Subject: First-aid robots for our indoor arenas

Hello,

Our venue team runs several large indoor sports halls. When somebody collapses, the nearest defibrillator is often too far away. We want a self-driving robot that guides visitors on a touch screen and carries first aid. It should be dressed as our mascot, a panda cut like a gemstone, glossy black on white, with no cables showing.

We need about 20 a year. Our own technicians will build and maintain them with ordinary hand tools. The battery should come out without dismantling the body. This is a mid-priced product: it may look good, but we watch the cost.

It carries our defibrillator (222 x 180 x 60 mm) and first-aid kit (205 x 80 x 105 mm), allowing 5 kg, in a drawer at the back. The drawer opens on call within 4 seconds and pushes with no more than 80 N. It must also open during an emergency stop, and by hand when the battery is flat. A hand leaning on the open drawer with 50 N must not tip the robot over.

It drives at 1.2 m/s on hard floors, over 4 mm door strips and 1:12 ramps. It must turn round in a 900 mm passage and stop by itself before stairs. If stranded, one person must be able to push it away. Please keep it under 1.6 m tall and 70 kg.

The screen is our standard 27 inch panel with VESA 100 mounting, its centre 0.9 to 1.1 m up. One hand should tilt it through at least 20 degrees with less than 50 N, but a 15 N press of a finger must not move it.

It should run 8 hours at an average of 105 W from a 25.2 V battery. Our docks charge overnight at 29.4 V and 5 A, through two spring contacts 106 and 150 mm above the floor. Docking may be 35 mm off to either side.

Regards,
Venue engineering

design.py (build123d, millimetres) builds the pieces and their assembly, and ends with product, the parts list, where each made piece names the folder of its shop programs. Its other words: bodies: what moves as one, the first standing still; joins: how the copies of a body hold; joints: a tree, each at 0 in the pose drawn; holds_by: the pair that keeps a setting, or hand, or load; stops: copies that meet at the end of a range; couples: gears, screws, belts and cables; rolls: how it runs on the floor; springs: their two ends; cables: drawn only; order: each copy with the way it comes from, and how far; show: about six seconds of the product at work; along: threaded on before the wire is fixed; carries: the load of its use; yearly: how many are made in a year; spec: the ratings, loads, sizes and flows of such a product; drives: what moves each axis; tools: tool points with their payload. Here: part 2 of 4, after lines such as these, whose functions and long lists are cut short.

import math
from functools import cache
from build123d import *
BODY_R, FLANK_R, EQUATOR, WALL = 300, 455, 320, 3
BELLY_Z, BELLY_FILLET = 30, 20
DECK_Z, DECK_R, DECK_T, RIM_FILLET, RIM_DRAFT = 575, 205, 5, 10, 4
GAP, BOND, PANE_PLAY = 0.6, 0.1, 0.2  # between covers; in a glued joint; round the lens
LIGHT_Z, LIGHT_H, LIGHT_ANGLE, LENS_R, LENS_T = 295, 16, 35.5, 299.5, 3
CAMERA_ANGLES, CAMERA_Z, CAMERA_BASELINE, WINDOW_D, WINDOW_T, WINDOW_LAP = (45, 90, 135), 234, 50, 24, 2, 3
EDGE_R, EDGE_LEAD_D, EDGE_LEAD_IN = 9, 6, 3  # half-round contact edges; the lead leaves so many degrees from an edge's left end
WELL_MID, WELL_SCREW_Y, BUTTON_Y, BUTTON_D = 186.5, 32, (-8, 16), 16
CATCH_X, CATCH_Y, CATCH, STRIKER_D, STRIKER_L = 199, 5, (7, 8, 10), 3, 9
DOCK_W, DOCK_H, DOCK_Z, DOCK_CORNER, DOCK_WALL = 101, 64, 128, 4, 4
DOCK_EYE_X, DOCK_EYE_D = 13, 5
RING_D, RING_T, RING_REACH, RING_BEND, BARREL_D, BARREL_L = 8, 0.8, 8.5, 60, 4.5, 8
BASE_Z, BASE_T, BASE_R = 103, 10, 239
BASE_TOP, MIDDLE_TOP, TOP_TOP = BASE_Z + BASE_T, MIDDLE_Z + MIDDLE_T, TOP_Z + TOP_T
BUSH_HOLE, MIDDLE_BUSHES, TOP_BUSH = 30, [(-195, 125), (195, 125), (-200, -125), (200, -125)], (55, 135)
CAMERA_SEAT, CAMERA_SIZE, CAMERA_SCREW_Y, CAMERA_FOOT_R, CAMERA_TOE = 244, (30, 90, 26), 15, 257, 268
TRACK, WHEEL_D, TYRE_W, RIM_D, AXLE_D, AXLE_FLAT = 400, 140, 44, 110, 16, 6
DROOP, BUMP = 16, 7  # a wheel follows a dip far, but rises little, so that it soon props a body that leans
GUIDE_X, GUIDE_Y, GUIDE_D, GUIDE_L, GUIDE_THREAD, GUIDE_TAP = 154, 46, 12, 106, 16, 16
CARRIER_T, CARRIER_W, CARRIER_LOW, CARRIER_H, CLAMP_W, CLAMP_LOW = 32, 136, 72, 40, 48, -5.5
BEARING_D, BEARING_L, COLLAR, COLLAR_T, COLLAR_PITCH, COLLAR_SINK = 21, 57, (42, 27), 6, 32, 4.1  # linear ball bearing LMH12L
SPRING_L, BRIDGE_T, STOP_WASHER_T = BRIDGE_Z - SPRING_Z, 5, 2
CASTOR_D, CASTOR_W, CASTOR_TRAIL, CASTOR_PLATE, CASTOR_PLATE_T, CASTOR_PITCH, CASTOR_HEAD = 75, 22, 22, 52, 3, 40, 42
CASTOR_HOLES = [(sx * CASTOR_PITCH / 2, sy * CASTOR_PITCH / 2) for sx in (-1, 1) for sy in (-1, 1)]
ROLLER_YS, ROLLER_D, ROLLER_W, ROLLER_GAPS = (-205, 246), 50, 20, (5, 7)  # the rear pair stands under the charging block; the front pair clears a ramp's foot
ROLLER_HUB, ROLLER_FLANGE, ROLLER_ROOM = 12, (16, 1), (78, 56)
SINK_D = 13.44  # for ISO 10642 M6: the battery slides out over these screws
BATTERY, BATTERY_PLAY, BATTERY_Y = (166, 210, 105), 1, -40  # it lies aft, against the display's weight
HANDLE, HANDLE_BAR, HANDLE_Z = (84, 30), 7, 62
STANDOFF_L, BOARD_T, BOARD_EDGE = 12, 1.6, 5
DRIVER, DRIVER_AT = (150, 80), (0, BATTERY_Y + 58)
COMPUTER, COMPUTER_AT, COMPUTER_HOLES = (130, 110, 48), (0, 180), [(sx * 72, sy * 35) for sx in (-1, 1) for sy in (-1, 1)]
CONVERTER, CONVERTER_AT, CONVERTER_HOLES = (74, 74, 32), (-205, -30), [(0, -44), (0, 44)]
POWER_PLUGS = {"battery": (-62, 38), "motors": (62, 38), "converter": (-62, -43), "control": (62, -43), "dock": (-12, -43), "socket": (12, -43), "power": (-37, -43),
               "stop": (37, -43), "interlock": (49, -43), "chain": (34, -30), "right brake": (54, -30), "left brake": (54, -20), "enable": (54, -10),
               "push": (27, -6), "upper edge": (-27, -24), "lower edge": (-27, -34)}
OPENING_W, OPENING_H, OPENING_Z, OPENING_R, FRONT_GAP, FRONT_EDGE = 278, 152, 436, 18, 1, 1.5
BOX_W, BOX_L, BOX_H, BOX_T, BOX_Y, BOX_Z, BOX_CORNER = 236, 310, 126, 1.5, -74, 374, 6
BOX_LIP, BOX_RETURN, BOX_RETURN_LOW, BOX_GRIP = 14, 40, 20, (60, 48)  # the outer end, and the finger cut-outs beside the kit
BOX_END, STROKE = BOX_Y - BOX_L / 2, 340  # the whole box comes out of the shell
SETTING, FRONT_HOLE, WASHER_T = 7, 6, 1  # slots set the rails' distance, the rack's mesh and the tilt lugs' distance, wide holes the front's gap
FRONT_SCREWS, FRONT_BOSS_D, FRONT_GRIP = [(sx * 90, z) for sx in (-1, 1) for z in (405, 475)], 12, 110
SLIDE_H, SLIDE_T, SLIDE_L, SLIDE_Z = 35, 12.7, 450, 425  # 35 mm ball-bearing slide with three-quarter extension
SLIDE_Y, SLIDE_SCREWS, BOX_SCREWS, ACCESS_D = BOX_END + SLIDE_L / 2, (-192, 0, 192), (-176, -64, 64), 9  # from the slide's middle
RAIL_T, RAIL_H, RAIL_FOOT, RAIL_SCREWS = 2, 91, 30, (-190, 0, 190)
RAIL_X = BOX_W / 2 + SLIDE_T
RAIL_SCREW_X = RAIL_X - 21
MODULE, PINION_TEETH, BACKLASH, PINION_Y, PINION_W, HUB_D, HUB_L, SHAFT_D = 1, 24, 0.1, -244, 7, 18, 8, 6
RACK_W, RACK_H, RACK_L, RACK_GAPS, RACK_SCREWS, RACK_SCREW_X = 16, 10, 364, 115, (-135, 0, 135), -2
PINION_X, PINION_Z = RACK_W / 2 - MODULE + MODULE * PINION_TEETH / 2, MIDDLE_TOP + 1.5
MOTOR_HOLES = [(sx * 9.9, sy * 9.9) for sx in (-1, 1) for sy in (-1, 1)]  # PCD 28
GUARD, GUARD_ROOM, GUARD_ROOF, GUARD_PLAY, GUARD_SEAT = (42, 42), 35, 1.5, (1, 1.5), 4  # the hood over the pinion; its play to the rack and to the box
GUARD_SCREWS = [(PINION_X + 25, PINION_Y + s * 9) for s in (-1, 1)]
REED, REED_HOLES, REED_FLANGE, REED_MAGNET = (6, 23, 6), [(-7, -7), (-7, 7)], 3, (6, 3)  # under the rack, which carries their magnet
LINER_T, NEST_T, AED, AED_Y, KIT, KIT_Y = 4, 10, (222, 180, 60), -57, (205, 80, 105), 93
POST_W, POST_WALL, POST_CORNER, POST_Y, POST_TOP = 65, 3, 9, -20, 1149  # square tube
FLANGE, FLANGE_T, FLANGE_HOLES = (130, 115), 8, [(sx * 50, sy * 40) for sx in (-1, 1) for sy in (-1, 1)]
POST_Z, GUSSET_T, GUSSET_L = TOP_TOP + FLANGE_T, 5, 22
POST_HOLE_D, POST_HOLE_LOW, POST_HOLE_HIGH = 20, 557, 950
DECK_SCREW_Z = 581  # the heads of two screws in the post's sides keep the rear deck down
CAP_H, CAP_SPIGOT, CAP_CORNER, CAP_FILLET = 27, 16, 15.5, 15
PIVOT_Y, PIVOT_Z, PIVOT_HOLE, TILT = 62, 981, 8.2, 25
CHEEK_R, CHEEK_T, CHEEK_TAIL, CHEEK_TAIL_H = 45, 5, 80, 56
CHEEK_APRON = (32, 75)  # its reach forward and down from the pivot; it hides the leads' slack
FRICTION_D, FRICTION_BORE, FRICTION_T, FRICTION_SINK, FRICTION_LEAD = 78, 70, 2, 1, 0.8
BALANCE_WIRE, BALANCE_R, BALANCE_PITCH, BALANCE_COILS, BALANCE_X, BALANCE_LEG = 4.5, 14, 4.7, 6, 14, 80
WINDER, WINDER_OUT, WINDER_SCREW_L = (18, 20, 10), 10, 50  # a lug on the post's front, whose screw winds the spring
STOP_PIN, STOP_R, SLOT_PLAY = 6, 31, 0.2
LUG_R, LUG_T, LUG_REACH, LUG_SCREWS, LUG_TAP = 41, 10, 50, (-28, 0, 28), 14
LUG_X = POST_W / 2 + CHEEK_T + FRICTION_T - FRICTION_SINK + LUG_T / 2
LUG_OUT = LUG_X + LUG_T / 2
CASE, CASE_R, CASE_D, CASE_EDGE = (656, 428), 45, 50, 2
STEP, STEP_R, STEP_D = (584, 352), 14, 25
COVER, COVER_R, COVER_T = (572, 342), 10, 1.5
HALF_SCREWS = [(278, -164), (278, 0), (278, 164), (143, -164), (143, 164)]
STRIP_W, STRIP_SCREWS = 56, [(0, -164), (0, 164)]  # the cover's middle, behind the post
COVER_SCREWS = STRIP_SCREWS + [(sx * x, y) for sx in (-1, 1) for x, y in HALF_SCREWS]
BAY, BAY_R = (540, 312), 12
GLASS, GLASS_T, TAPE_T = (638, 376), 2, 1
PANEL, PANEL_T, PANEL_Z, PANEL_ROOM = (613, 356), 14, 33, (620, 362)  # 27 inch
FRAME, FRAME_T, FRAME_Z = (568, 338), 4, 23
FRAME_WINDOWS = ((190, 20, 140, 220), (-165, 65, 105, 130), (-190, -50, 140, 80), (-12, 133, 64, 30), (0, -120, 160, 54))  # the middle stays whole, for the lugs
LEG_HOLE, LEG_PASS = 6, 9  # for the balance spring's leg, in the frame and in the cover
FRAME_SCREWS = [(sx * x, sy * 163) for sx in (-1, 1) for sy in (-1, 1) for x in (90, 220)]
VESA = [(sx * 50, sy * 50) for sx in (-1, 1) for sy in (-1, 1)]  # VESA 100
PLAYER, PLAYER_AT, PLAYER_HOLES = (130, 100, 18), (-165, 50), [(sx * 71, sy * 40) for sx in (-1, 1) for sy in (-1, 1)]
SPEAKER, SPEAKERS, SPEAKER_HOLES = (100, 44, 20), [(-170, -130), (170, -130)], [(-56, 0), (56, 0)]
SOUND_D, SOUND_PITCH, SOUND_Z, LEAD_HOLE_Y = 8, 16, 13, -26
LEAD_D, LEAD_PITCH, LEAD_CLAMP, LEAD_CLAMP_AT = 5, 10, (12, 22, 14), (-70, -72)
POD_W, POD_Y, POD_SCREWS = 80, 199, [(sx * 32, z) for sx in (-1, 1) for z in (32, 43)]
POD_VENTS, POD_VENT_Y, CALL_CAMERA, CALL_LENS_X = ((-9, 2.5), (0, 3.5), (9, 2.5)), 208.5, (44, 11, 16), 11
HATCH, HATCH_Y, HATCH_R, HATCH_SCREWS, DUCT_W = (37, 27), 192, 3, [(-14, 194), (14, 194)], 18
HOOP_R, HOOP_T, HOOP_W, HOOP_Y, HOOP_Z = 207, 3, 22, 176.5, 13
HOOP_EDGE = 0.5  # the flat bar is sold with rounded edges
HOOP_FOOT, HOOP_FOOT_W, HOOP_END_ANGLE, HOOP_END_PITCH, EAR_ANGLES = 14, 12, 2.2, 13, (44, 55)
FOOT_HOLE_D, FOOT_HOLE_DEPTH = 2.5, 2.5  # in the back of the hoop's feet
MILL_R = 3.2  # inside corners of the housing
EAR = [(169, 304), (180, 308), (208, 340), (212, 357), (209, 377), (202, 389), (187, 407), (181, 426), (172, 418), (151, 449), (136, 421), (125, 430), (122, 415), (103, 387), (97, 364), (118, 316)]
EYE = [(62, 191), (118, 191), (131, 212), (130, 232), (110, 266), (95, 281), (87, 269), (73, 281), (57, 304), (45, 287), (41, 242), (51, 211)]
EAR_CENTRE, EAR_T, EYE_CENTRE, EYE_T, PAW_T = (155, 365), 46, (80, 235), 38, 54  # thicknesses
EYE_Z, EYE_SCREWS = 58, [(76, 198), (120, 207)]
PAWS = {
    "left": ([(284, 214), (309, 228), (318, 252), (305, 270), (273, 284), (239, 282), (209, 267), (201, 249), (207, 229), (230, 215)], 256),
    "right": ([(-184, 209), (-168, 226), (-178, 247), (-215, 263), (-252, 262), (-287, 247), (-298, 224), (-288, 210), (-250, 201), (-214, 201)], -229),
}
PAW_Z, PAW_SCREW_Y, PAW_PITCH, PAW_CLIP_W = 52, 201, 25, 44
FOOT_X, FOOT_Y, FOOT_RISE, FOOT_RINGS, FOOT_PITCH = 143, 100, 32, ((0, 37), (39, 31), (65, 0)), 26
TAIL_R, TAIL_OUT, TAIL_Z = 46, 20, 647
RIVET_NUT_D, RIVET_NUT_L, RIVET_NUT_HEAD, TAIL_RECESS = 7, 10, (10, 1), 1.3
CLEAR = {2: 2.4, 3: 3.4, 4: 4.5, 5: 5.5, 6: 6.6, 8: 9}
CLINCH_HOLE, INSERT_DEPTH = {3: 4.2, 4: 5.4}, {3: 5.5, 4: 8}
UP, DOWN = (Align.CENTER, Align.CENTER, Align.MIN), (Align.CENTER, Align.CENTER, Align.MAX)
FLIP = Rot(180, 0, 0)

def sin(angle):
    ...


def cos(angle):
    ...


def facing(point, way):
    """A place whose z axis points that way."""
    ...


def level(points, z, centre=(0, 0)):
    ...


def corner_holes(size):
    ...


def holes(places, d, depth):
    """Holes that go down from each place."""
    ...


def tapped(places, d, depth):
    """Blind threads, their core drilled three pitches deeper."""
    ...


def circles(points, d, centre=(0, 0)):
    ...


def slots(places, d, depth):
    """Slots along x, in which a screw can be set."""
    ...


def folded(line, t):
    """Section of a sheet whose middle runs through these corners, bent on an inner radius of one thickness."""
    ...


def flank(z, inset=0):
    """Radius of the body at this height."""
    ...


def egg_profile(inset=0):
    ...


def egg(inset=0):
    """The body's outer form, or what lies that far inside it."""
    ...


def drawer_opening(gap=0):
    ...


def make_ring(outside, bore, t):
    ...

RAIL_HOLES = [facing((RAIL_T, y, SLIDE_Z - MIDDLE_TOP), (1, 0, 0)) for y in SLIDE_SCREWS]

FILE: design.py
BOX_HOLES = [facing((s * (BOX_W / 2 - BOX_T), SLIDE_Y + y - BOX_Y, SLIDE_Z - BOX_Z), (-s, 0, 0)) for s in (-1, 1) for y in BOX_SCREWS]


def make_slide_rail():
    """Its foot turns inward, under the drawer; the screws of the box are reached through its wide holes."""
    with BuildPart() as rail:
        extrude(Plane.XZ * folded([(-RAIL_FOOT, RAIL_T / 2), (RAIL_T / 2, RAIL_T / 2), (RAIL_T / 2, RAIL_H)], RAIL_T), SLIDE_L / 2, both=True)
        slots([Pos(RAIL_SCREW_X - RAIL_X, y, RAIL_T) for y in RAIL_SCREWS], CLEAR[4], RAIL_T)
        holes(RAIL_HOLES, CLINCH_HOLE[4], RAIL_T)
        holes([facing((RAIL_T, y, SLIDE_Z - MIDDLE_TOP), (1, 0, 0)) for y in sorted({s * v for s in (-1, 1) for v in BOX_SCREWS})], ACCESS_D, RAIL_T)
    return rail.part


def make_drawer_box():
    """The side walls turn in at the outer end and carry the front, so that a pull on it goes straight to the slides."""
    t = BOX_T
    x, y = (BOX_W - t) / 2, (BOX_L - t) / 2
    with BuildPart() as box:
        extrude(Plane.XZ * folded([(-x, BOX_H), (-x, t / 2), (x, t / 2), (x, BOX_H)], t), BOX_L / 2 - 2 * t, both=True)
        extrude(Plane.YZ * folded([(-y, BOX_LIP), (-y, t / 2), (y, t / 2), (y, BOX_H)], t), BOX_W / 2 - 2 * t, both=True)
        for s in (-1, 1):
            extrude(Pos(0, 0, BOX_RETURN_LOW) * folded([(s * x, 0), (s * x, -y), (s * (BOX_W / 2 - BOX_RETURN), -y)], t), BOX_H - BOX_RETURN_LOW, dir=(0, 0, 1))
        with BuildSketch(Plane.YZ):
            with Locations((KIT_Y, BOX_H)):
                RectangleRounded(BOX_GRIP[0], 2 * BOX_GRIP[1], 15)
        extrude(amount=BOX_W, both=True, mode=Mode.SUBTRACT)
        fillet(box.edges().group_by(Axis.Z)[-1].filter_by(GeomType.LINE).filter_by(lambda e: abs(e.length - t) < 0.01), BOX_CORNER)
        holes(BOX_HOLES, CLINCH_HOLE[4], t)
        holes([facing((u, -BOX_L / 2, z - BOX_Z), (0, -1, 0)) for u, z in FRONT_SCREWS], FRONT_HOLE, t)
        slots([Pos(RACK_SCREW_X, v, t) for v in RACK_SCREWS], CLEAR[4], t)
    return box.part


def make_drawer_front():
    """Its rim is left out over the shell's scoop, where fingers hook behind it."""
    seats = [facing((x, BOX_END, z), (0, 1, 0)) for x, z in FRONT_SCREWS]
    with BuildPart() as ribs:
        with BuildSketch(Plane.XZ.offset(-BOX_END)):
            with Locations(*FRONT_SCREWS):
                Circle(FRONT_BOSS_D / 2)
            with Locations(*[(x, OPENING_Z + 4) for x in sorted({x for x, _ in FRONT_SCREWS})]):
                Rectangle(WALL, OPENING_H - 30)
        extrude(amount=100)
        add(egg(WALL / 2), mode=Mode.INTERSECT)
    with BuildPart() as room:
        with BuildSketch(Plane.XZ):
            add(drawer_opening(FRONT_GAP + WALL))
            with Locations((0, OPENING_Z - OPENING_H / 2)):
                Rectangle(FRONT_GRIP, 20)
        extrude(amount=400)
        add(egg(WALL), mode=Mode.INTERSECT)
    with BuildPart() as front:
        extrude(Plane.XZ * drawer_opening(FRONT_GAP), 400, dir=(0, -1, 0))
        add(egg(), mode=Mode.INTERSECT)
        fillet(front.faces().sort_by(Axis.Y)[0].edges(), FRONT_EDGE)
        add(room.part, mode=Mode.SUBTRACT)
        add(egg(9), mode=Mode.SUBTRACT)
        add(ribs.part)
        holes(seats, 3.2, 18)
    return front.part


RACK_PHASE = (PINION_Y - BOX_Y + math.pi * MODULE / 2) % (math.pi * MODULE) - math.pi * MODULE / 2  # a gap faces the pinion
RACK_MAGNET, RACK_MAGNET_SEAT = Pos(RACK_SCREW_X, STROKE / 2, 0) * FLIP, REED_MAGNET[0] - 0.2


def make_rack():
    pitch_x, flare, half = RACK_W / 2 - MODULE, math.tan(math.radians(20)), math.pi * MODULE / 4 + BACKLASH / 2
    with BuildPart() as rack:
        with BuildSketch():
            Rectangle(RACK_W, RACK_L)
            with Locations((pitch_x, RACK_PHASE)), GridLocations(0, math.pi * MODULE, 1, RACK_GAPS):
                Polygon(*[(x, s * (half + x * flare)) for x, s in ((-1.25 * MODULE, -1), (1.2 * MODULE, -1), (1.2 * MODULE, 1), (-1.25 * MODULE, 1))], align=None, mode=Mode.SUBTRACT)
            circles([(RACK_SCREW_X, y) for y in RACK_SCREWS], 4)
        extrude(amount=RACK_H)
        holes([RACK_MAGNET], RACK_MAGNET_SEAT, REED_MAGNET[1])
    return rack.part


def make_pinion():
    pitch_r = MODULE * PINION_TEETH / 2
    base_r, root_r, tip_r = pitch_r * cos(20), pitch_r - 1.25 * MODULE, pitch_r + MODULE

    def involute(r):
        return math.tan(math.acos(base_r / r)) - math.acos(base_r / r)

    def flank_points(tooth, side):
        half = (math.pi * MODULE / 2 - BACKLASH) / (2 * pitch_r) + involute(pitch_r)
        angles = [(root_r, half), *((r, half - involute(r)) for r in (base_r + (tip_r - base_r) * k / 4 for k in range(5)))]
        return [Vector(r, 0).rotate(Axis.Z, tooth * 360 / PINION_TEETH + side * math.degrees(a)) for r, a in angles]

    with BuildPart() as pinion:
        with BuildSketch(Plane.XY.offset(HUB_L)):
            with BuildLine():
                for tooth in range(PINION_TEETH):
                    rising, falling = flank_points(tooth, -1), flank_points(tooth, 1)
                    for points in (rising, falling):
                        Line(*points[:2])
                        Spline(*points[1:])
                    RadiusArc(rising[-1], falling[-1], -tip_r)
                    RadiusArc(falling[0], flank_points(tooth + 1, -1)[0], -root_r)
            make_face()
        extrude(amount=PINION_W)
        Cylinder(HUB_D / 2, HUB_L, align=UP)
        holes([Pos(0, 0, HUB_L + PINION_W)], SHAFT_D, HUB_L + PINION_W)
        holes([facing((HUB_D / 2, 0, HUB_L / 2), (1, 0, 0))], 3, HUB_D / 2)
    return pinion.part


def make_pinion_guard():
    """It fills the slot under the open drawer; only the side that the rack closes is open."""
    high = BOX_Z - GUARD_PLAY[1] - MIDDLE_TOP
    with BuildPart() as guard:
        with BuildSketch() as outline:
            with Locations((RACK_W / 2 + GUARD_PLAY[0], PINION_Y)):
                Rectangle(*GUARD, align=(Align.MIN, Align.CENTER))
            fillet(outline.vertices().group_by(Axis.X)[-1], 6)
        extrude(amount=high)
        holes([Pos(PINION_X, PINION_Y, high - GUARD_ROOF)], GUARD_ROOM, high)
        holes(level(GUARD_SCREWS, high), CLEAR[3], high)
        holes(level(GUARD_SCREWS, high), 6.5, high - GUARD_SEAT)
    return guard.part


NEST = (BOX_W - 4 * BOX_T - 4, BOX_L - 4 * BOX_T - 4)


def make_drawer_liner():
    with BuildPart() as liner:
        with BuildSketch():
            RectangleRounded(*NEST, 4)
            circles([(RACK_SCREW_X, y) for y in RACK_SCREWS], 13)
        extrude(amount=LINER_T)
    return liner.part


def make_foam_nest():
    """It holds the kit, and keeps a finger's room behind the defibrillator, which lies between it and the box's outer end."""
    with BuildPart() as nest:
        with BuildSketch():
            RectangleRounded(*NEST, 4)
            with Locations((0, KIT_Y)):
                RectangleRounded(*KIT[:2], 15, mode=Mode.SUBTRACT)
            with Locations((0, AED_Y + AED[1] / 2)):
                Rectangle(*NEST, align=(Align.CENTER, Align.MAX), mode=Mode.SUBTRACT)
        extrude(amount=NEST_T)
    return nest.part


# ---------------------------------------------------------------- post

POST_L = POST_TOP - POST_Z
POST_HOLES = [facing((POST_W / 2, 0, POST_HOLE_LOW - POST_Z), (1, 0, 0)), facing((0, POST_W / 2, POST_HOLE_HIGH - POST_Z), (0, 1, 0))]
POST_TAIL = facing((0, -POST_W / 2, TAIL_Z - POST_Z), (0, -1, 0))
POST_CAP_SCREW = facing((0, POST_W / 2, POST_L - CAP_SPIGOT / 2), (0, 1, 0))
POST_THREADS = [facing((s * POST_W / 2, 0, DECK_SCREW_Z - POST_Z), (s, 0, 0)) for s in (-1, 1)]
WINDER_TOP = PIVOT_Z + BALANCE_R + BALANCE_WIRE / 2 + WINDER_SCREW_L  # with its head seated, the screw has wound the spring fully
LEG_SLOT_W, LEG_SLOT_ENDS = BALANCE_WIRE + 0.5, (PIVOT_Z + BALANCE_R - BALANCE_WIRE, WINDER_TOP - WINDER[2])


@cache
def leg_slot():
    """Front view of the slot that guides the balance spring's leg from slack to wound; x is mirrored."""
    low, high = LEG_SLOT_ENDS
    with BuildSketch() as slot:
        with Locations((-BALANCE_X, (low + high) / 2 - POST_Z)):
            SlotOverall(high - low, LEG_SLOT_W, rotation=90)
    return slot.sketch


def make_post():
    with BuildPart() as post:
        with BuildSketch():
            RectangleRounded(POST_W, POST_W, POST_CORNER)
            RectangleRounded(POST_W - 2 * POST_WALL, POST_W - 2 * POST_WALL, POST_CORNER - POST_WALL, mode=Mode.SUBTRACT)
        extrude(amount=POST_L)
        holes(POST_HOLES, POST_HOLE_D, POST_WALL)
        holes([POST_TAIL], RIVET_NUT_D, POST_WALL)
        holes([POST_CAP_SCREW], CLEAR[4], POST_WALL)
        holes(POST_THREADS, 6, POST_WALL)
        extrude(Plane((0, POST_W / 2, 0), x_dir=(-1, 0, 0), z_dir=(0, 1, 0)) * leg_slot(), -POST_WALL, mode=Mode.SUBTRACT)
    return post.part


def make_winder_lug():
    """About its screw, which presses the balance spring's leg down the slot, and lets it up again before the display is taken off."""
    with BuildPart() as lug:
        with BuildSketch() as outline:
            with Locations((0, -WINDER_OUT)):
                Rectangle(*WINDER[:2], align=(Align.CENTER, Align.MIN))
            fillet(outline.vertices().group_by(Axis.Y)[-1], 5)
            circles([(0, 0)], 8)
        extrude(amount=WINDER[2])
    return lug.part


def make_post_flange():
    with BuildPart() as flange:
        with BuildSketch():
            RectangleRounded(*FLANGE, 10)
            circles(FLANGE_HOLES, CLEAR[8])
            circles([(0, 0)], 30)
        extrude(amount=FLANGE_T)
    return flange.part


def make_gusset():
    """Its top carries the deck beside the post."""
    high = DECK_Z - DECK_T - POST_Z
    with BuildPart() as gusset:
        with BuildSketch():
            Polygon((5, 0), (GUSSET_L, 0), (GUSSET_L, 6), (12, high), (0, high), (0, 5), align=None)
        extrude(amount=GUSSET_T)
    return gusset.part


def make_cheek():
    """About the tilt axis, x forward; the ends of the arc slot are the stops."""
    play = math.degrees(SLOT_PLAY / STOP_R)
    with BuildPart() as cheek:
        with BuildSketch():
            Circle(CHEEK_R)
            with Locations((-CHEEK_TAIL / 2, 0)):
                RectangleRounded(CHEEK_TAIL, CHEEK_TAIL_H, 10)
            with Locations(((CHEEK_APRON[0] - CHEEK_TAIL) / 2, -CHEEK_APRON[1] / 2)):
                RectangleRounded(CHEEK_APRON[0] + CHEEK_TAIL, CHEEK_APRON[1], 10)
            circles([(0, 0)], PIVOT_HOLE)
            with BuildLine(mode=Mode.PRIVATE) as track:
                CenterArc((0, 0), STOP_R, play, TILT - 2 * play)
            SlotArc(track.edge(), STOP_PIN + 2 * SLOT_PLAY, mode=Mode.SUBTRACT)
        extrude(amount=CHEEK_T)
    return cheek.part


SPIGOT_W, CAP_TAP_DEPTH = POST_W - 2 * POST_WALL - 0.3, 10
CAP_THREAD = facing((0, SPIGOT_W / 2, -CAP_SPIGOT / 2), (0, 1, 0))


def make_post_cap():
    with BuildPart() as cap:
        with BuildSketch():
            RectangleRounded(POST_W, POST_W, CAP_CORNER)
        extrude(amount=CAP_H)
        fillet(cap.faces().sort_by(Axis.Z)[-1].edges(), CAP_FILLET)
        with BuildSketch():
            RectangleRounded(SPIGOT_W, SPIGOT_W, CAP_CORNER - POST_WALL)
        extrude(amount=-CAP_SPIGOT)
        tapped([CAP_THREAD], 4, CAP_TAP_DEPTH)
    return cap.part


SLEEVE_D, SLEEVE_BORE, SLEEVE_L = 22, 8.5, POST_W - 0.1


def make_crush_sleeve():
    """It is the balance spring's arbor too."""
    with BuildPart() as sleeve:
        add(make_ring(SLEEVE_D, SLEEVE_BORE, SLEEVE_L))
        chamfer(sleeve.edges().filter_by(GeomType.CIRCLE), 1)
    return sleeve.part


BALANCE_ANGLE = 360 * BALANCE_COILS - TILT  # from leg to leg
LEG_X = BALANCE_PITCH * BALANCE_ANGLE / 360 - BALANCE_X  # where its front leg enters the display


@cache
def balance_wire():
    with BuildLine() as wire:
        coil = Helix(BALANCE_PITCH, BALANCE_PITCH * BALANCE_ANGLE / 360, BALANCE_R)
        Line(coil @ 0 - Vector(0, BALANCE_LEG), coil @ 0)
        Line(coil @ 1, coil @ 1 + Vector(0, BALANCE_LEG).rotate(Axis.Z, BALANCE_ANGLE))
    return Wire(wire.edges().sort_by(Axis.Z))


def make_balance_spring():
    """It is fitted slack. The rear leg runs in the post's slot, under the winding screw; the front leg stands in a hole of the display's frame."""
    with BuildPart() as spring:
        with BuildSketch(Plane(balance_wire() @ 0, z_dir=balance_wire() % 0)):
            Circle(BALANCE_WIRE / 2)
        sweep(path=balance_wire())
    return spring.part


def make_friction_ring():
    """Its chamfer leads the display's fork onto the cheeks."""
    with BuildPart() as ring:
        add(make_ring(FRICTION_D, FRICTION_BORE, FRICTION_T))
        chamfer(ring.faces().sort_by(Axis.Z)[-1].outer_wire().edges(), FRICTION_LEAD)
    return ring.part


LUG_L = LUG_REACH + FRAME_Z
LUG_THREADS = [facing((LUG_L, y, LUG_T / 2), (1, 0, 0)) for y in LUG_SCREWS]
LUG_GROOVE = (FRICTION_D + 2 * BOND, FRICTION_BORE - 2 * BOND)


def make_tilt_lug():
    """The groove of the friction ring stays bare. The two lugs are set 0.5 wider than the cheeks, and the pivot bolt draws them in."""
    with BuildPart() as lug:
        with BuildSketch():
            Circle(LUG_R)
            with Locations((LUG_L / 2, 0)):
                Rectangle(LUG_L, 2 * LUG_R)
            circles([(0, 0)], PIVOT_HOLE)
            circles([(STOP_R, 0)], STOP_PIN)
        extrude(amount=LUG_T)
        with BuildSketch(Plane.XY.offset(LUG_T)):
            Circle(LUG_GROOVE[0] / 2)
            circles([(0, 0)], LUG_GROOVE[1])
        extrude(amount=-FRICTION_SINK, mode=Mode.SUBTRACT)
        chamfer(lug.faces().sort_by(Axis.Z)[0].inner_wires().sort_by(Axis.X)[0].edges(), 0.5)
        tapped(LUG_THREADS, 5, LUG_TAP)
    return lug.part


# ---------------------------------------------------------------- display

TOP_EDGE, GLASS_Z = CASE[1] / 2, CASE_D - GLASS_T


def on_hoop(angle, radius, z=HOOP_Z):
    """A place on the hoop's circle, with z pointing out of it."""
    return facing((radius * cos(angle), HOOP_Y + radius * sin(angle), z), (cos(angle), sin(angle), 0))


HOOP_ENDS = [on_hoop(a, HOOP_R + HOOP_T, HOOP_Z + s * HOOP_END_PITCH / 2) for a in (HOOP_END_ANGLE, 180 - HOOP_END_ANGLE) for s in (-1, 1)]
EAR_SCREWS = [on_hoop(a, HOOP_R) * FLIP for a in (*EAR_ANGLES, *(180 - a for a in EAR_ANGLES))]
EYE_HOLES = [(s * x, y) for s in (1, -1) for x, y in EYE_SCREWS]
PAW_HOLES = [(x + s * PAW_PITCH / 2, PAW_SCREW_Y) for _, x in PAWS.values() for s in (-1, 1)]
RIM_SINK = 6  # depth of the ornament screws' heads in the rim
POD_THREADS = [facing((x, POD_Y, z), (0, 1, 0)) for x, z in POD_SCREWS]
SOUND_HOLES = [facing((x + k * SOUND_PITCH, -STEP[1] / 2, SOUND_Z), (0, -1, 0)) for x, _ in SPEAKERS for k in range(-2, 3)]
LUG_FEET = [(s * LUG_X, y) for s in (-1, 1) for y in LUG_SCREWS]
PLAYER_FEET = [(PLAYER_AT[0] + x, PLAYER_AT[1] + y) for x, y in PLAYER_HOLES]
SPEAKER_FEET = [(u + x, v + y) for u, v in SPEAKERS for x, y in SPEAKER_HOLES]
FRAME_NUTS = [*PLAYER_FEET, *SPEAKER_FEET, LEAD_CLAMP_AT]
DUCT_FLOOR, DUCT_TOP = 27, 44
HOOP_FOOT_HOLES = [(s * (HOOP_R - HOOP_FOOT_W / 2), HOOP_Y + HOOP_FOOT / 2) for s in (-1, 1)]


def rounded(size, radius, y=0):
    with BuildSketch() as outline:
        with Locations((0, y)):
            RectangleRounded(*size, radius)
    return outline.sketch


@cache
def step_outline():
    """The raised back, with a foot at each end of the hoop."""
    with BuildSketch() as hoop_feet:
        with Locations((0, HOOP_Y)):
            Circle(HOOP_R)
            Rectangle(2 * HOOP_R + 2, 2 * HOOP_FOOT, mode=Mode.INTERSECT)
            Rectangle(2 * (HOOP_R - HOOP_FOOT_W), 4 * HOOP_FOOT, mode=Mode.SUBTRACT)
    with BuildSketch() as outline:
        add(rounded(STEP, STEP_R))
        add(hoop_feet.sketch)
        fillet(outline.vertices().filter_by(lambda v: abs(v.Y - STEP[1] / 2) < 0.01 and abs(v.X) < HOOP_R + 1), MILL_R)
    return outline.sketch

COVER_SEAT = rounded((COVER[0] + GAP, COVER[1] + GAP), COVER_R + GAP / 2)
HATCH_SEAT = rounded((HATCH[0] + GAP, HATCH[1] + GAP), HATCH_R + GAP / 2, HATCH_Y)
FRONT_POCKETS = [(rounded((GLASS[0] + 2, GLASS[1] + 2), 21), GLASS_Z - TAPE_T), (rounded(PANEL_ROOM, 6), PANEL_Z - 1), (rounded((FRAME[0] + 2, FRAME[1] + 2), 9), FRAME_Z)]
DUCT_BACK, DUCT_FRONT, POD_SEAT = rounded((DUCT_W, 24), 5.5, 191), rounded((DUCT_W, 24), 5.5, 174), rounded((POD_W, 40), MILL_R, POD_Y + 20)


def make_display_housing():
    with BuildPart() as housing:
        extrude(Pos(0, 0, STEP_D) * rounded(CASE, CASE_R), CASE_D - STEP_D)
        fillet(housing.edges().filter_by(Axis.Z, reverse=True), CASE_EDGE)
        extrude(step_outline(), STEP_D, dir=(0, 0, 1))
        fillet(housing.faces().sort_by(Axis.Z)[0].edges(), CASE_EDGE)
        holes(under(HOOP_FOOT_HOLES, 0), FOOT_HOLE_D, FOOT_HOLE_DEPTH)
        extrude(COVER_SEAT, COVER_T, mode=Mode.SUBTRACT)
        extrude(rounded(BAY, BAY_R), CASE_D, mode=Mode.SUBTRACT)
        for outline, floor in FRONT_POCKETS:
            extrude(Pos(0, 0, floor) * outline, CASE_D, mode=Mode.SUBTRACT)
        extrude(Pos(0, 0, STEP_D) * POD_SEAT, CASE_D, mode=Mode.SUBTRACT)
        extrude(Pos(0, 0, STEP_D) * HATCH_SEAT, COVER_T, mode=Mode.SUBTRACT)
        extrude(Pos(0, 0, STEP_D) * DUCT_BACK, DUCT_TOP - STEP_D, mode=Mode.SUBTRACT)
        extrude(Pos(0, 0, DUCT_FLOOR) * DUCT_FRONT, CASE_D, mode=Mode.SUBTRACT)
        holes([p * FLIP for p in level(COVER_SCREWS, COVER_T)], 4, INSERT_DEPTH[3])
        holes(level(FRAME_SCREWS, FRAME_Z), 5, INSERT_DEPTH[4])
        holes(level(EYE_HOLES + PAW_HOLES, CASE_D), 3.2, CASE_D - STEP_D)
        holes([p * FLIP for p in level(EYE_HOLES + PAW_HOLES, STEP_D)], 6, RIM_SINK)
        holes([p * FLIP for p in level(HATCH_SCREWS, STEP_D + COVER_T)], 1.7, 7)
        holes(POD_THREADS, 1.7, 8)
        holes([p * Pos(0, 0, -HOOP_T) for p in HOOP_ENDS], 3, HOOP_FOOT_W + 1)
        holes(SOUND_HOLES, SOUND_D, (STEP[1] - BAY[1]) / 2)
    return housing.part


def make_display_frame():
    with BuildPart() as frame:
        with BuildSketch():
            RectangleRounded(*FRAME, 8)
            for x, y, w, h in FRAME_WINDOWS:
                with Locations((x, y)):
                    RectangleRounded(w, h, 12, mode=Mode.SUBTRACT)
            circles(FRAME_SCREWS + VESA, CLEAR[4])
            circles(FRAME_NUTS, CLINCH_HOLE[3])
            circles([(LEG_X, BALANCE_R - (LEG_HOLE - BALANCE_WIRE) / 2)], LEG_HOLE)
        extrude(amount=FRAME_T)
        slots(level(LUG_FEET, FRAME_T), CLEAR[5], FRAME_T)
    return frame.part


def make_rear_cover():
    """One half. Its notch for the lug is open, so that it comes off sideways while the display hangs."""
    with BuildPart() as cover:
        with BuildSketch():
            RectangleRounded(*COVER, COVER_R)
            with Locations((STRIP_W / 2 + GAP / 2, 0)):
                Rectangle(*COVER, align=(Align.MAX, Align.CENTER), mode=Mode.SUBTRACT)
            Rectangle(2 * LUG_OUT + 2, 2 * LUG_R + 1, mode=Mode.SUBTRACT)
            circles(HALF_SCREWS, CLEAR[3])
        extrude(amount=COVER_T)
    return cover.part


def make_cover_strip():
    """It stays on between the lugs, with the bush of the leads and a hole for the balance spring's leg."""
    with BuildPart() as strip:
        with BuildSketch():
            Rectangle(STRIP_W, COVER[1])
            Rectangle(2 * LUG_X - LUG_T - 2, 2 * LUG_R)
            circles([(0, LEAD_HOLE_Y)], BUSH_HOLE)
            circles([(LEG_X, BALANCE_R)], LEG_PASS)
            circles(STRIP_SCREWS, CLEAR[3])
        extrude(amount=COVER_T)
    return strip.part


def make_glass_tape():
    with BuildPart() as tape:
        with BuildSketch():
            RectangleRounded(*GLASS, 20)
            RectangleRounded(*PANEL_ROOM, 6, mode=Mode.SUBTRACT)
        extrude(amount=TAPE_T)
    return tape.part


POD_HEAD = POD_Y + 7  # where the heads of its screws bear
CALL_CAMERA_Z = CASE_D - 2 - CALL_CAMERA[2] / 2


def make_camera_cover():
    with BuildPart() as cover:
        with Locations((0, (POD_Y + TOP_EDGE) / 2, STEP_D)):
            Box(POD_W - GAP, TOP_EDGE - POD_Y, CASE_D - STEP_D, align=UP)
        fillet(cover.edges().filter_by(Axis.X).group_by(Axis.Y)[-1], CASE_EDGE)
        fillet(cover.edges().filter_by(Axis.Z).group_by(Axis.Y)[0], MILL_R)
        with Locations((0, POD_Y + CALL_CAMERA[1] / 2, STEP_D + 3.5)):
            Box(CALL_CAMERA[0] + 2 * BOND, CALL_CAMERA[1] + 2 * BOND, CASE_D - STEP_D - 5.5 + BOND, align=UP, mode=Mode.SUBTRACT)
        extrude(Pos(0, 0, STEP_D) * HATCH_SEAT, COVER_T, mode=Mode.SUBTRACT)
        holes([Pos(s * CALL_LENS_X, POD_Y + CALL_CAMERA[1] / 2, CASE_D) for s in (-1, 1)], 7.5, 3)
        for x, d in POD_VENTS:
            holes([Pos(x, POD_VENT_Y, STEP_D) * FLIP], d, 4)
        tops = [facing((x, TOP_EDGE, z), (0, 1, 0)) for x, z in POD_SCREWS]
        holes(tops, 2.6, TOP_EDGE - POD_Y)
        holes(tops, 5, TOP_EDGE - POD_HEAD)
    return cover.part


def make_camera_hatch():
    with BuildPart() as hatch:
        with BuildSketch():
            add(rounded(HATCH, HATCH_R, HATCH_Y))
            circles(HATCH_SCREWS, 2.5)
        extrude(amount=COVER_T)
    return hatch.part


HOOP_CUT_ANGLE = 0.8  # its ends clear the corners of the feet
HOOP_ARC = 180 - 2 * HOOP_CUT_ANGLE


def make_hoop():
    with BuildPart() as hoop:
        with BuildSketch(Plane((0, HOOP_Y, HOOP_Z), x_dir=(1, 0, 0), z_dir=(0, -1, 0)).rotated((0, 0, HOOP_CUT_ANGLE))):
            with Locations((HOOP_R + HOOP_T / 2, 0)):
                RectangleRounded(HOOP_T, HOOP_W, HOOP_EDGE)
        revolve(axis=Axis((0, HOOP_Y, 0), (0, 0, 1)), revolution_arc=HOOP_ARC)
        for place in HOOP_ENDS + EAR_SCREWS:
            holes([place * Pos(0, 0, 0.1)], CLEAR[3], HOOP_T + 0.2)
            with Locations(place * Pos(0, 0, 0.2)):
                Cone(1.5, 3.56, 2.06, align=DOWN, mode=Mode.SUBTRACT)
    return hoop.part


# ---------------------------------------------------------------- ornaments


def gem(outline, centre, t, z, size=1):
    """A cut stone: the outline on its girdle, and two rings of facets and a point on each side of it."""
    def pairs(ring):
        return list(zip(ring, ring[1:] + ring[:1]))

    facets = []
    for side in (-1, 1):
        ring = [Vector(p) - Vector(centre) for p in outline]
        for shrink, rise in ((0.78, 0.6), (0.55, 0.9)):
            inner = [Vector((a.X + b.X) / 2 * shrink, (a.Y + b.Y) / 2 * shrink, side * rise * t / 2) for a, b in pairs(ring)]
            facets += [corners for (a, b), (m, n) in zip(pairs(ring), pairs(inner)) for corners in ((a, b, m), (b, n, m))]
            ring = inner
        facets += [(a, b, Vector(0, 0, side * t / 2)) for a, b in pairs(ring)]
    return Solid(Shell([Face(Wire.make_polygon([p * size + Vector(*centre, z) for p in corners])) for corners in facets]))


def make_ear():
    """Hollow; it is the same from both sides, so the other ear is this one turned round."""
    seats = [on_hoop(a, HOOP_R + HOOP_T) * FLIP for a in EAR_ANGLES]
    with BuildPart() as room:
        add(gem(EAR, EAR_CENTRE, EAR_T, HOOP_Z, 0.85))
        with Locations((0, HOOP_Y, 0)):
            Cylinder(HOOP_R + 15, 100, mode=Mode.SUBTRACT)
    with BuildPart() as ear:
        add(gem(EAR, EAR_CENTRE, EAR_T, HOOP_Z))
        with Locations((0, HOOP_Y, 0)):
            Cylinder(HOOP_R + HOOP_T, 100, mode=Mode.SUBTRACT)
        add(room.part, mode=Mode.SUBTRACT)
        holes([seat * Pos(0, 0, 1) for seat in seats], 4, 8)
        holes([on_hoop(sum(EAR_ANGLES) / 2, HOOP_R) * FLIP], 8, 22)
    return ear.part


def rim_room():
    """What the display's top edge takes out of an ornament that hooks over it."""
    with BuildPart() as rim:
        extrude(rounded(CASE, CASE_R), CASE_D)
    return rim.part


def make_left_eye():
    with BuildPart() as eye:
        add(gem(EYE, EYE_CENTRE, EYE_T, EYE_Z))
        with Locations(*level(EYE_SCREWS, CASE_D)):
            Cylinder(4.5, 12, align=UP)
        add(rim_room(), mode=Mode.SUBTRACT)
        holes([p * FLIP for p in level(EYE_SCREWS, CASE_D)], 2.2, 8)
    return eye.part


def make_right_eye():
    with BuildPart() as eye:
        add(make_left_eye())
        mirror(about=Plane.YZ, mode=Mode.REPLACE)
    return eye.part


def make_paw(side):
    """Hollow, on a clip that hooks over the display's top edge."""
    outline, x = PAWS[side]
    centre = [round(sum(v) / len(outline)) for v in zip(*outline)]
    with BuildPart() as room:
        add(gem(outline, centre, PAW_T, PAW_Z, 0.85))
        with Locations((x, TOP_EDGE + 5, 0)):
            Box(200, 100, 200, align=(Align.CENTER, Align.MAX, Align.CENTER), mode=Mode.SUBTRACT)
    with BuildPart() as paw:
        with BuildSketch(Plane.YZ.offset(x)):
            Polygon((PAW_SCREW_Y - 9, STEP_D), (TOP_EDGE + 3, STEP_D), (TOP_EDGE + 16, STEP_D + 18), (TOP_EDGE + 14, CASE_D + 13), (PAW_SCREW_Y - 4, CASE_D + 12), (PAW_SCREW_Y - 9, CASE_D + 6), align=None)
        extrude(amount=PAW_CLIP_W / 2, both=True)
        add(gem(outline, centre, PAW_T, PAW_Z))
        add(rim_room(), mode=Mode.SUBTRACT)
        add(room.part, mode=Mode.SUBTRACT)
        holes([Pos(x + s * PAW_PITCH / 2, PAW_SCREW_Y, CASE_D) * FLIP for s in (-1, 1)], 2.2, 8)
        holes([facing((x, TOP_EDGE, CASE_D - 8), (0, -1, 0))], 8, 22)
    return paw.part


def make_left_paw():
    return make_paw("left")


def make_right_paw():
    return make_paw("right")


def make_foot():
    def spindle(size):
        return [(size * s * x, size * r * sin(45 * k + 22.5 * (n == 0)), FOOT_RISE + size * r * cos(45 * k + 22.5 * (n == 0)))
                for n, (x, r) in enumerate(FOOT_RINGS) for s in ((-1, 1) if x else (1,)) for k in range(8 if r else 1)]

    with BuildPart() as room:
        ConvexPolyhedron(spindle(0.88))
        Box(200, 200, 26, mode=Mode.SUBTRACT)
    with BuildPart() as foot:
        ConvexPolyhedron(spindle(1))
        Box(200, 200, 20, align=DOWN, mode=Mode.SUBTRACT)
        add(room.part, mode=Mode.SUBTRACT)
        holes([Pos(s * FOOT_PITCH / 2, 0, 0) * FLIP for s in (-1, 1)], 2.7, 11)
        holes([FLIP], 8, 16)
    return foot.part


def make_tail():
    """A faceted ball, flat where it meets the post; z points away from the post."""
    def ball(radius):
        return [(radius * cos(up) * cos(30 * k + 15 * n), radius * cos(up) * sin(30 * k + 15 * n), TAIL_OUT + radius * sin(up))
                for n, up in enumerate((-56, -28, 0, 28, 56)) for k in range(0, 12, 2 if abs(up) > 50 else 1)] + [(0, 0, TAIL_OUT + radius)]

    with BuildPart() as room:
        ConvexPolyhedron(ball(TAIL_R - 4))
        Box(200, 200, 8, mode=Mode.SUBTRACT)
        Box(200, 200, 40, align=DOWN, mode=Mode.SUBTRACT)
        Cylinder(7, 32, mode=Mode.SUBTRACT)
    with BuildPart() as tail:
        ConvexPolyhedron(ball(TAIL_R))
        Box(200, 200, 40, align=DOWN, mode=Mode.SUBTRACT)
        add(room.part, mode=Mode.SUBTRACT)
        holes([FLIP], 6, 12)
        holes([FLIP], RIVET_NUT_HEAD[0] + GAP, TAIL_RECESS)
        holes([Pos(s * 15, 0, 0) * FLIP for s in (-1, 1)], 7, 8)
    return tail.part


# ---------------------------------------------------------------- standard parts and bought units

HEADS = {
    "ISO4762": {3: (5.5, 3), 4: (7, 4), 5: (8.5, 5), 6: (10, 6), 8: (13, 8)},
    "ISO7380": {3: (5.7, 1.65), 4: (7.6, 2.2), 5: (9.5, 2.75), 6: (10.5, 3.3), 8: (14, 4.4)},
    "ISO7045": {3: (5.6, 2.4)},
    "ISO10642": {3: (6.72, 1.86), 6: (SINK_D, 3.72)},
    "ISO4017": {8: (13, 5.3)},
}


@cache
def make_screw(name):
    """A screw by its standard's name, such as ISO4762 M4x12."""
    kind, size = name.split()
    d, length = (float(v) for v in size.lstrip("M").split("x"))
    across, high = HEADS[kind][d] if kind in HEADS else (1.9 * d, 0.83 * d)
    top = high if kind in ("ISO4762", "ISO7380", "ISO7045", "TAPPING") else 0
    with BuildPart() as screw:
        Cylinder(d / 2, length, align=DOWN)
        if kind == "ISO10642":
            Cone(d / 2, across / 2, high, align=DOWN)
        elif kind == "ISO4017":
            with BuildSketch():
                RegularPolygon(across / 2, 6, major_radius=False)
            extrude(amount=high)
        elif top:
            Cylinder(across / 2, high, align=UP)
            fillet(screw.edges().sort_by(Axis.Z)[-1], high * (0.1 if kind == "ISO4762" else 0.7))
        if kind != "ISO4017":
            with BuildSketch(Plane.XY.offset(top)):
                RegularPolygon(0.32 * d, 6)
            extrude(amount=-0.4 * d, mode=Mode.SUBTRACT)
    return screw.part


@cache
def make_nut(d, flats, high):
    with BuildPart() as nut:
        with BuildSketch():
            RegularPolygon(flats / 2, 6, major_radius=False)
            Circle(d / 2, mode=Mode.SUBTRACT)
        extrude(amount=high)
    return nut.part


LOCK_NUTS = {6: (10, 5.2, 9, 7), 8: (13, 6.8, 11.6, 9.2)}  # across flats, height of the hexagon, collar, height


def make_lock_nut(d):
    flats, hexagon, collar, high = LOCK_NUTS[d]
    with BuildPart() as nut:
        add(make_nut(d, flats, hexagon))
        Cylinder(collar / 2, high, align=UP)
        holes([Pos(0, 0, high)], d, high)
    return nut.part


@cache
def make_round(*steps, bore=0):
    """A turned standard part: (diameter, from z, to z) for each step."""
    with BuildPart() as part:
        for d, low, high in steps:
            with Locations((0, 0, low)):
                Cylinder(d / 2, high - low, align=UP)
        if bore:
            Cylinder(bore / 2, 400, mode=Mode.SUBTRACT)
    return part.part


AXLE_END = GUIDE_X - CARRIER_T / 2 - 4


def make_hub_stator():
    with BuildPart() as stator:
        add(make_round((AXLE_D, AXLE_END - TRACK / 2, 18), (94, -13, 13)))
        with Locations((AXLE_FLAT, 0, -TYRE_W / 2 - 5)):
            Box(10, 20, 60, align=(Align.MIN, Align.CENTER, Align.MAX), mode=Mode.SUBTRACT)
    return stator.part


def make_hub_rotor():
    with BuildPart() as rotor:
        add(make_round((RIM_D, -TYRE_W / 2 + 1, TYRE_W / 2 - 1), (40, -TYRE_W / 2 - 3, TYRE_W / 2 + 1)))
        with Locations(Pos(0, 0, TYRE_W / 2 - 1), Pos(0, 0, 1 - TYRE_W / 2) * FLIP), PolarLocations(50, 6):
            Cylinder(3, 1.5, align=UP)
        Cylinder(47.6, 26.4, mode=Mode.SUBTRACT)
        holes([Pos(0, 0, 18.2)], AXLE_D + 0.06, 50)
    return rotor.part


def make_tyre():
    with BuildPart() as tyre:
        with BuildSketch(Plane.XZ) as section:
            with Locations(((WHEEL_D + RIM_D) / 4, 0)):
                Rectangle((WHEEL_D - RIM_D) / 2, TYRE_W)
            fillet(section.vertices().group_by(Axis.X)[-1], 10)
            with Locations((WHEEL_D / 2, -6), (WHEEL_D / 2, 6)):
                Rectangle(4, 2, mode=Mode.SUBTRACT)
        revolve(axis=Axis.Z)
    return tyre.part


CASTOR_RACE = BASE_Z - CASTOR_PLATE_T - 5


def make_castor_plate():
    with BuildPart() as plate:
        with BuildSketch(Plane.XY.offset(BASE_Z - CASTOR_PLATE_T)):
            RectangleRounded(CASTOR_PLATE, CASTOR_PLATE, 6)
            circles(CASTOR_HOLES, CLEAR[5])
        extrude(amount=CASTOR_PLATE_T)
        add(make_round((CASTOR_HEAD, CASTOR_RACE, CASTOR_RACE + 5), (8, CASTOR_RACE - 5, CASTOR_RACE), (14, CASTOR_RACE - 7, CASTOR_RACE - 4.1)))
    return plate.part


def make_castor_fork():
    crown = CASTOR_RACE - 0.05
    with BuildPart() as fork:
        with BuildSketch(Plane.YZ):
            Polygon((-12, crown), (-12, crown - 10), (CASTOR_TRAIL - 6, CASTOR_D / 2 - 5), (CASTOR_TRAIL + 7, CASTOR_D / 2 - 5), (CASTOR_TRAIL + 7, CASTOR_D / 2 + 7), (12, crown), align=None)
        extrude(amount=CASTOR_W / 2 + 3, both=True)
        Box(CASTOR_W + 0.4, 100, 2 * (crown - 4), mode=Mode.SUBTRACT)
        add(make_round((CASTOR_HEAD, crown - 4, crown)))
        holes([Pos(0, 0, crown)], 8.08, 4)
        with Locations((0, CASTOR_TRAIL, CASTOR_D / 2)):
            Cylinder(3, CASTOR_W + 8, rotation=(0, 90, 0))
    return fork.part


def make_castor_wheel():
    with BuildPart() as wheel:
        Cylinder(CASTOR_D / 2, CASTOR_W)
        fillet(wheel.edges().filter_by(GeomType.CIRCLE), 4)
        Cylinder(3.04, CASTOR_W, mode=Mode.SUBTRACT)
    return wheel.part


def make_roller_hub():
    """The bolt clamps it to the arm, and the roller turns on it."""
    flange, t = ROLLER_FLANGE
    return make_round((flange, 0, t), (ROLLER_HUB, 0, ROLLER_W), (flange, ROLLER_W - t, ROLLER_W), bore=6.1)


def make_roller():
    with BuildPart() as roller:
        with Locations((0, 0, ROLLER_W / 2)):
            Cylinder(ROLLER_D / 2, ROLLER_W - 2 * ROLLER_FLANGE[1] - 0.2)
        fillet(roller.edges().filter_by(GeomType.CIRCLE), 4)
        holes([Pos(0, 0, ROLLER_W)], ROLLER_HUB + 0.08, ROLLER_W)
    return roller.part


BUFFER_L, BELLY_POST_L = SPRING_L + COLLAR_T - BUMP, BASE_Z - BELLY_Z - WALL


def make_guide_bush():
    """z = 0 is the underside of its flange."""
    with BuildPart() as bush:
        with BuildSketch():
            Circle(COLLAR[0] / 2)
            Rectangle(COLLAR[1], COLLAR[0] + 2, mode=Mode.INTERSECT)
        extrude(amount=COLLAR_T)
        Cylinder(BEARING_D / 2, BEARING_L - COLLAR_T, align=DOWN)
        holes([Pos(0, 0, COLLAR_T)], GUIDE_D + 0.06, BEARING_L)
        bolts = [Pos(0, s * COLLAR_PITCH / 2, COLLAR_T) for s in (-1, 1)]
        holes(bolts, CLEAR[4], COLLAR_T)
        holes(bolts, 7.5, COLLAR_SINK)
    return bush.part


def make_buffer():
    with BuildPart() as buffer:
        Cylinder(12.5, BUFFER_L, align=DOWN)
        holes([Pos()], 6, 9)
    return buffer.part


def make_belly_post():
    with BuildPart() as post:
        with BuildSketch():
            RegularPolygon(5, 6, major_radius=False)
        extrude(amount=BELLY_POST_L)
        Cylinder(2.5, BELLY_POST_L + BASE_T, align=UP)
        holes([FLIP], 5, 12)
    return post.part


BATTERY_LEAD, BATTERY_DATA = (facing((s * POWER_PLUGS["battery"][0], BATTERY[1] / 2, 75), (0, 1, 0)) for s in (1, -1))


def make_battery():
    with BuildPart() as battery:
        Box(*BATTERY, align=UP)
        fillet(battery.edges(), 4)
        with Locations(BATTERY_LEAD):
            Cylinder(8, 8, align=UP)
        with Locations(BATTERY_DATA):
            Cylinder(5, 8, align=UP)
        with BuildSketch(Plane.XY.offset(HANDLE_Z)):
            with Locations((0, BATTERY[1] / 2)):
                RectangleRounded(HANDLE[0], 2 * HANDLE[1], 12)
                RectangleRounded(HANDLE[0] - 2 * HANDLE_BAR, 2 * (HANDLE[1] - HANDLE_BAR), 12 - HANDLE_BAR, mode=Mode.SUBTRACT)
        extrude(amount=HANDLE_BAR, both=True)
    return battery.part


SOCKET_H, FLANGE_PLATE = 6, 3
DRIVER_H = 30
DRIVER_SOCKETS = {"supply": (40, -22), "link": (-40, -22), "enable": (0, -22), -1: (-40, 22), "battery": (0, 22), 1: (40, 22)}
COMPUTER_SOCKETS = {"supply": (-52, -40), "display": (52, -40), "control": (26, -40), "driver": (-26, -40), 0: (40, 40), 1: (0, 40), 2: (-40, 40)}
CONVERTER_SOCKETS = {"in": (0, -26), "computer": (-15, 26), "display": (15, 26)}


def make_finned_unit(size, feet, screw, sockets):
    """An electronic unit in a finned case on a flange, with its keyed sockets on top."""
    reach = [max(size[k], 2 * (max(abs(p[k]) for p in feet) + BOARD_EDGE)) for k in (0, 1)]
    free = 2 * min(abs(y) for _, y in sockets.values()) - 18
    with BuildPart() as unit:
        with BuildSketch():
            RectangleRounded(*reach, 3)
            circles(feet, CLEAR[screw])
        extrude(amount=FLANGE_PLATE)
        Box(*size, align=UP)
        with Locations((0, 0, size[2])), GridLocations(0, 6, 1, int(free / 6)):
            Box(size[0], 3.5, 7, align=DOWN, mode=Mode.SUBTRACT)
        with Locations(*level(sockets.values(), size[2])):
            Box(16, 11, SOCKET_H, align=UP)
    return unit.part


def make_motor_controller():
    return make_finned_unit((DRIVER[0] - 22, DRIVER[1], DRIVER_H), corner_holes(DRIVER), 3, DRIVER_SOCKETS)


def make_computer():
    return make_finned_unit(COMPUTER, COMPUTER_HOLES, 4, COMPUTER_SOCKETS)


def make_converter():
    return make_finned_unit(CONVERTER, CONVERTER_HOLES, 4, CONVERTER_SOCKETS)


def make_stereo_camera():
    deep, wide, high = CAMERA_SIZE
    with BuildPart() as camera:
        with BuildSketch(Plane.YZ):
            RectangleRounded(wide, high, 10)
        extrude(amount=deep)
        with Locations(*[facing((deep, s * CAMERA_BASELINE / 2, 0), (1, 0, 0)) for s in (-1, 1)]):
            Cylinder(7, 8, align=UP)
        holes([facing((0, s * CAMERA_SCREW_Y, 0), (-1, 0, 0)) for s in (-1, 1)], 3, 7)
    return camera.part


def make_sensor(size, eyes):
    """An infrared module; its lenses stand in the holes of the charging block."""
    with BuildPart() as sensor:
        Box(*size, align=UP)
        with Locations(*[(x, 0) for x in eyes]):
            Cylinder(DOCK_EYE_D / 2 - PANE_PLAY, DOCK_WALL, align=DOWN)
    return sensor.part


def make_contact_edge(z, span):
    """A rubber profile, bonded round the front; a touch parts the chain of contacts inside it."""
    with BuildPart() as edge:
        with BuildSketch(Plane.XZ.rotated((0, 0, 90 - span))):
            with Locations((flank(z), z)):
                Circle(EDGE_R)
            add(egg_profile(-BOND), mode=Mode.SUBTRACT)
        revolve(axis=Axis.Z, revolution_arc=2 * span)
    return edge.part


BARREL = Pos(RING_REACH, 0, RING_T / 2) * Rot(0, 90 - RING_BEND, 0)


def make_ring_terminal():
    with BuildPart() as terminal:
        with BuildSketch():
            Circle(RING_D / 2)
            Rectangle(RING_REACH, BARREL_D - 0.5, align=(Align.MIN, Align.CENTER))
            circles([(0, 0)], 4.3)
        extrude(amount=RING_T)
        with Locations(BARREL):
            Cylinder(BARREL_D / 2, BARREL_L, align=UP)
    return terminal.part


def make_light_strip():
    with BuildPart() as strip:
        with BuildSketch(Plane.XZ.rotated((0, 0, -90 - LIGHT_ANGLE))):
            with Locations((LENS_R - LENS_T - BOND, 0)):
                Rectangle(3, 12, align=(Align.MAX, Align.CENTER))
        revolve(axis=Axis.Z, revolution_arc=2 * LIGHT_ANGLE)
    return strip.part


PANEL_PART_L = 30


def make_panel_part(head, high, bore=0):
    """A button, socket or sensor for a 16 mm panel hole; z = 0 is the panel's face."""
    with BuildPart() as part:
        add(make_round((BUTTON_D, -PANEL_PART_L, 0), (19, 0, 2)))
        if high:
            Cylinder(head / 2, high, align=UP)
            fillet(part.edges().sort_by(Axis.Z)[-1], min(3, (high - 2) / 2))
        if bore:
            holes([Pos(0, 0, 2)], bore, 10)
    return part.part


def make_stop_button():
    with BuildPart() as button:
        add(make_round((BUTTON_D, -PANEL_PART_L, 6), (19, 0, 2), (22, 6, 13)))
        fillet(button.edges().sort_by(Axis.Z)[-1], 3)
    return button.part


def make_catch():
    # Its sprung jaws, which grip the striker, are drawn open
    with BuildPart() as catch:
        Box(*CATCH, align=UP)
        with Locations((0, 0, CATCH[2])):
            Box(CATCH[0], STRIKER_D + GAP, 5, align=DOWN, mode=Mode.SUBTRACT)
    return catch.part


def make_striker():
    with BuildPart() as striker:
        Box(6, 14, 1.5, align=DOWN)
        Cylinder(STRIKER_D / 2, STRIKER_L, align=DOWN)
    return striker.part


# The balls of the slides, and the detent that holds them shut, are not drawn
SLIDE_SHEET, SLIDE_BUFFER, SLIDE_TAB, SLIDE_TAB_L = 1.2, 3, SLIDE_L / 2 - 15, 10


def make_slide_outer():
    """x = 0 is its mounting face. A buffer closes its inner end, and a tab stops the inner member at full stroke."""
    with BuildPart() as outer:
        with BuildSketch(Plane.XZ):
            with Locations((5, 0)):
                Rectangle(10, SLIDE_H)
            with Locations((SLIDE_SHEET, 0)):
                Rectangle(10, SLIDE_H - 9, align=(Align.MIN, Align.CENTER), mode=Mode.SUBTRACT)
            with Locations((7, 0)):
                Rectangle(4, SLIDE_H - 5, mode=Mode.SUBTRACT)
        extrude(amount=SLIDE_L / 2, both=True)
        with Locations((5, (SLIDE_L - SLIDE_BUFFER) / 2, 0)):
            Box(10, SLIDE_BUFFER, SLIDE_H)
        with Locations(*[(2.3, SLIDE_TAB - STROKE - SLIDE_TAB_L / 2, s * 11) for s in (-1, 1)]):
            Box(4.6, SLIDE_TAB_L, 3)
        holes([facing((0, y, 0), (-1, 0, 0)) for y in SLIDE_SCREWS], CLEAR[4], SLIDE_SHEET)
        holes([facing((0, y, 0), (-1, 0, 0)) for y in BOX_SCREWS], ACCESS_D, SLIDE_SHEET)
    return outer.part


def make_slide_inner():
    with BuildPart() as inner:
        with BuildSketch(Plane.XZ.offset(SLIDE_L / 2)):
            with Locations((5.05, 0)):
                Rectangle(3.9, SLIDE_H - 5.1, align=(Align.MIN, Align.CENTER))
                Rectangle(SLIDE_T - 5.05, SLIDE_H - 10, align=(Align.MIN, Align.CENTER))
            with Locations((SLIDE_T - SLIDE_SHEET, 0)):
                Rectangle(10, SLIDE_H - 15, align=(Align.MAX, Align.CENTER), mode=Mode.SUBTRACT)
        extrude(amount=SLIDE_BUFFER - SLIDE_L)
        with Locations(*[(4, SLIDE_TAB + SLIDE_TAB_L / 2, s * 11.25) for s in (-1, 1)]):
            Box(4, SLIDE_TAB_L, 2.5)
        holes([facing((SLIDE_T, y, 0), (1, 0, 0)) for y in BOX_SCREWS], CLEAR[4], SLIDE_SHEET)
        holes([facing((SLIDE_T, y, 0), (1, 0, 0)) for y in SLIDE_SCREWS], ACCESS_D, SLIDE_SHEET)
    return inner.part


MOTOR_L = 78


def make_gearmotor():
    with BuildPart() as motor:
        add(make_round((16, 0, 3), (36, -30, 0), (34, -MOTOR_L, -30)))
        holes(level(MOTOR_HOLES, 0), 3, 6)
        holes([Pos(0, 0, 3)], SHAFT_D + 0.04, 10)
        holes([Pos(0, 0, -7)], 14, 4)
    return motor.part


def make_gearmotor_shaft():
    with BuildPart() as shaft:
        add(make_round((SHAFT_D - 0.03, -8, 20), (13.8, -10.95, -7.05)))
        with Locations((SHAFT_D / 2 - 0.5, 0, 7)):
            Box(2, 8, 20, align=(Align.MIN, Align.CENTER, Align.MIN), mode=Mode.SUBTRACT)
    return shaft.part


def make_reed_switch():
    with BuildPart() as switch:
        Box(*REED, align=UP)
        Box(11, REED[1], REED_FLANGE, align=(Align.MAX, Align.CENTER, Align.MIN))
        holes(level(REED_HOLES, REED_FLANGE), CLEAR[3], REED_FLANGE)
    return switch.part


def make_case(size, lid):
    with BuildPart() as case:
        with BuildSketch():
            RectangleRounded(size[0], size[1], 15)
        extrude(amount=size[2])
        fillet(case.edges().group_by(Axis.Z)[-1], 10)
        with BuildSketch(Plane.XY.offset(size[2])):
            RectangleRounded(*lid, 6)
        extrude(amount=3)
    return case.part


PANEL_SOCKET = (-25, 130)


def make_panel():
    bosses = level(VESA, FRAME_Z + FRAME_T)
    with BuildPart() as panel:
        with BuildSketch(Plane.XY.offset(PANEL_Z)):
            RectangleRounded(*PANEL, 3)
        extrude(amount=PANEL_T)
        with Locations(*bosses):
            Cylinder(5, PANEL_Z - FRAME_Z - FRAME_T, align=UP)
        with Locations((*PANEL_SOCKET, PANEL_Z)):
            Box(24, 10, 4, align=DOWN)
        holes([place * FLIP for place in bosses], 4, 9)
    return panel.part


def make_glass():
    with BuildPart() as glass:
        extrude(rounded(GLASS, 20), GLASS_T)
    return glass.part


def make_flat_unit(size, feet):
    """A unit of the display, on two ears; it hangs under z = 0."""
    with BuildPart() as unit:
        extrude(rounded(size[:2], 4), -size[2])
        with BuildSketch():
            RectangleRounded(2 * feet[-1][0] + 10, 2 * feet[-1][1] + 12, 3)
            circles(feet, CLEAR[3])
        extrude(amount=-2)
    return unit.part


def make_interface_computer():
    with BuildPart() as unit:
        add(make_flat_unit(PLAYER, PLAYER_HOLES))
        with Locations((0, 0, -PLAYER[2])), GridLocations(8, 0, 14, 1):
            Box(4, PLAYER[1] - 20, 4, align=UP, mode=Mode.SUBTRACT)
    return unit.part

def make_lead_clamp():
    """It hangs under z = 0, and grips the two leads that come from the post."""
    with BuildPart() as clamp:
        Box(*LEAD_CLAMP, align=DOWN)
        holes([Pos()], CLEAR[3], LEAD_CLAMP[2])
        holes([facing((LEAD_CLAMP[0] / 2, s * LEAD_PITCH / 2, SOUND_Z - FRAME_Z), (1, 0, 0)) for s in (-1, 1)], LEAD_D, LEAD_CLAMP[0])
    return clamp.part


def make_call_camera():
    with BuildPart() as camera:
        Box(*CALL_CAMERA)
        with GridLocations(2 * CALL_LENS_X, 0, 2, 1):
            holes([Pos(0, 0, CALL_CAMERA[2] / 2)], 5, 1)
    return camera.part


# ---------------------------------------------------------------- places

SIDES = (-1, 1)  # left, right
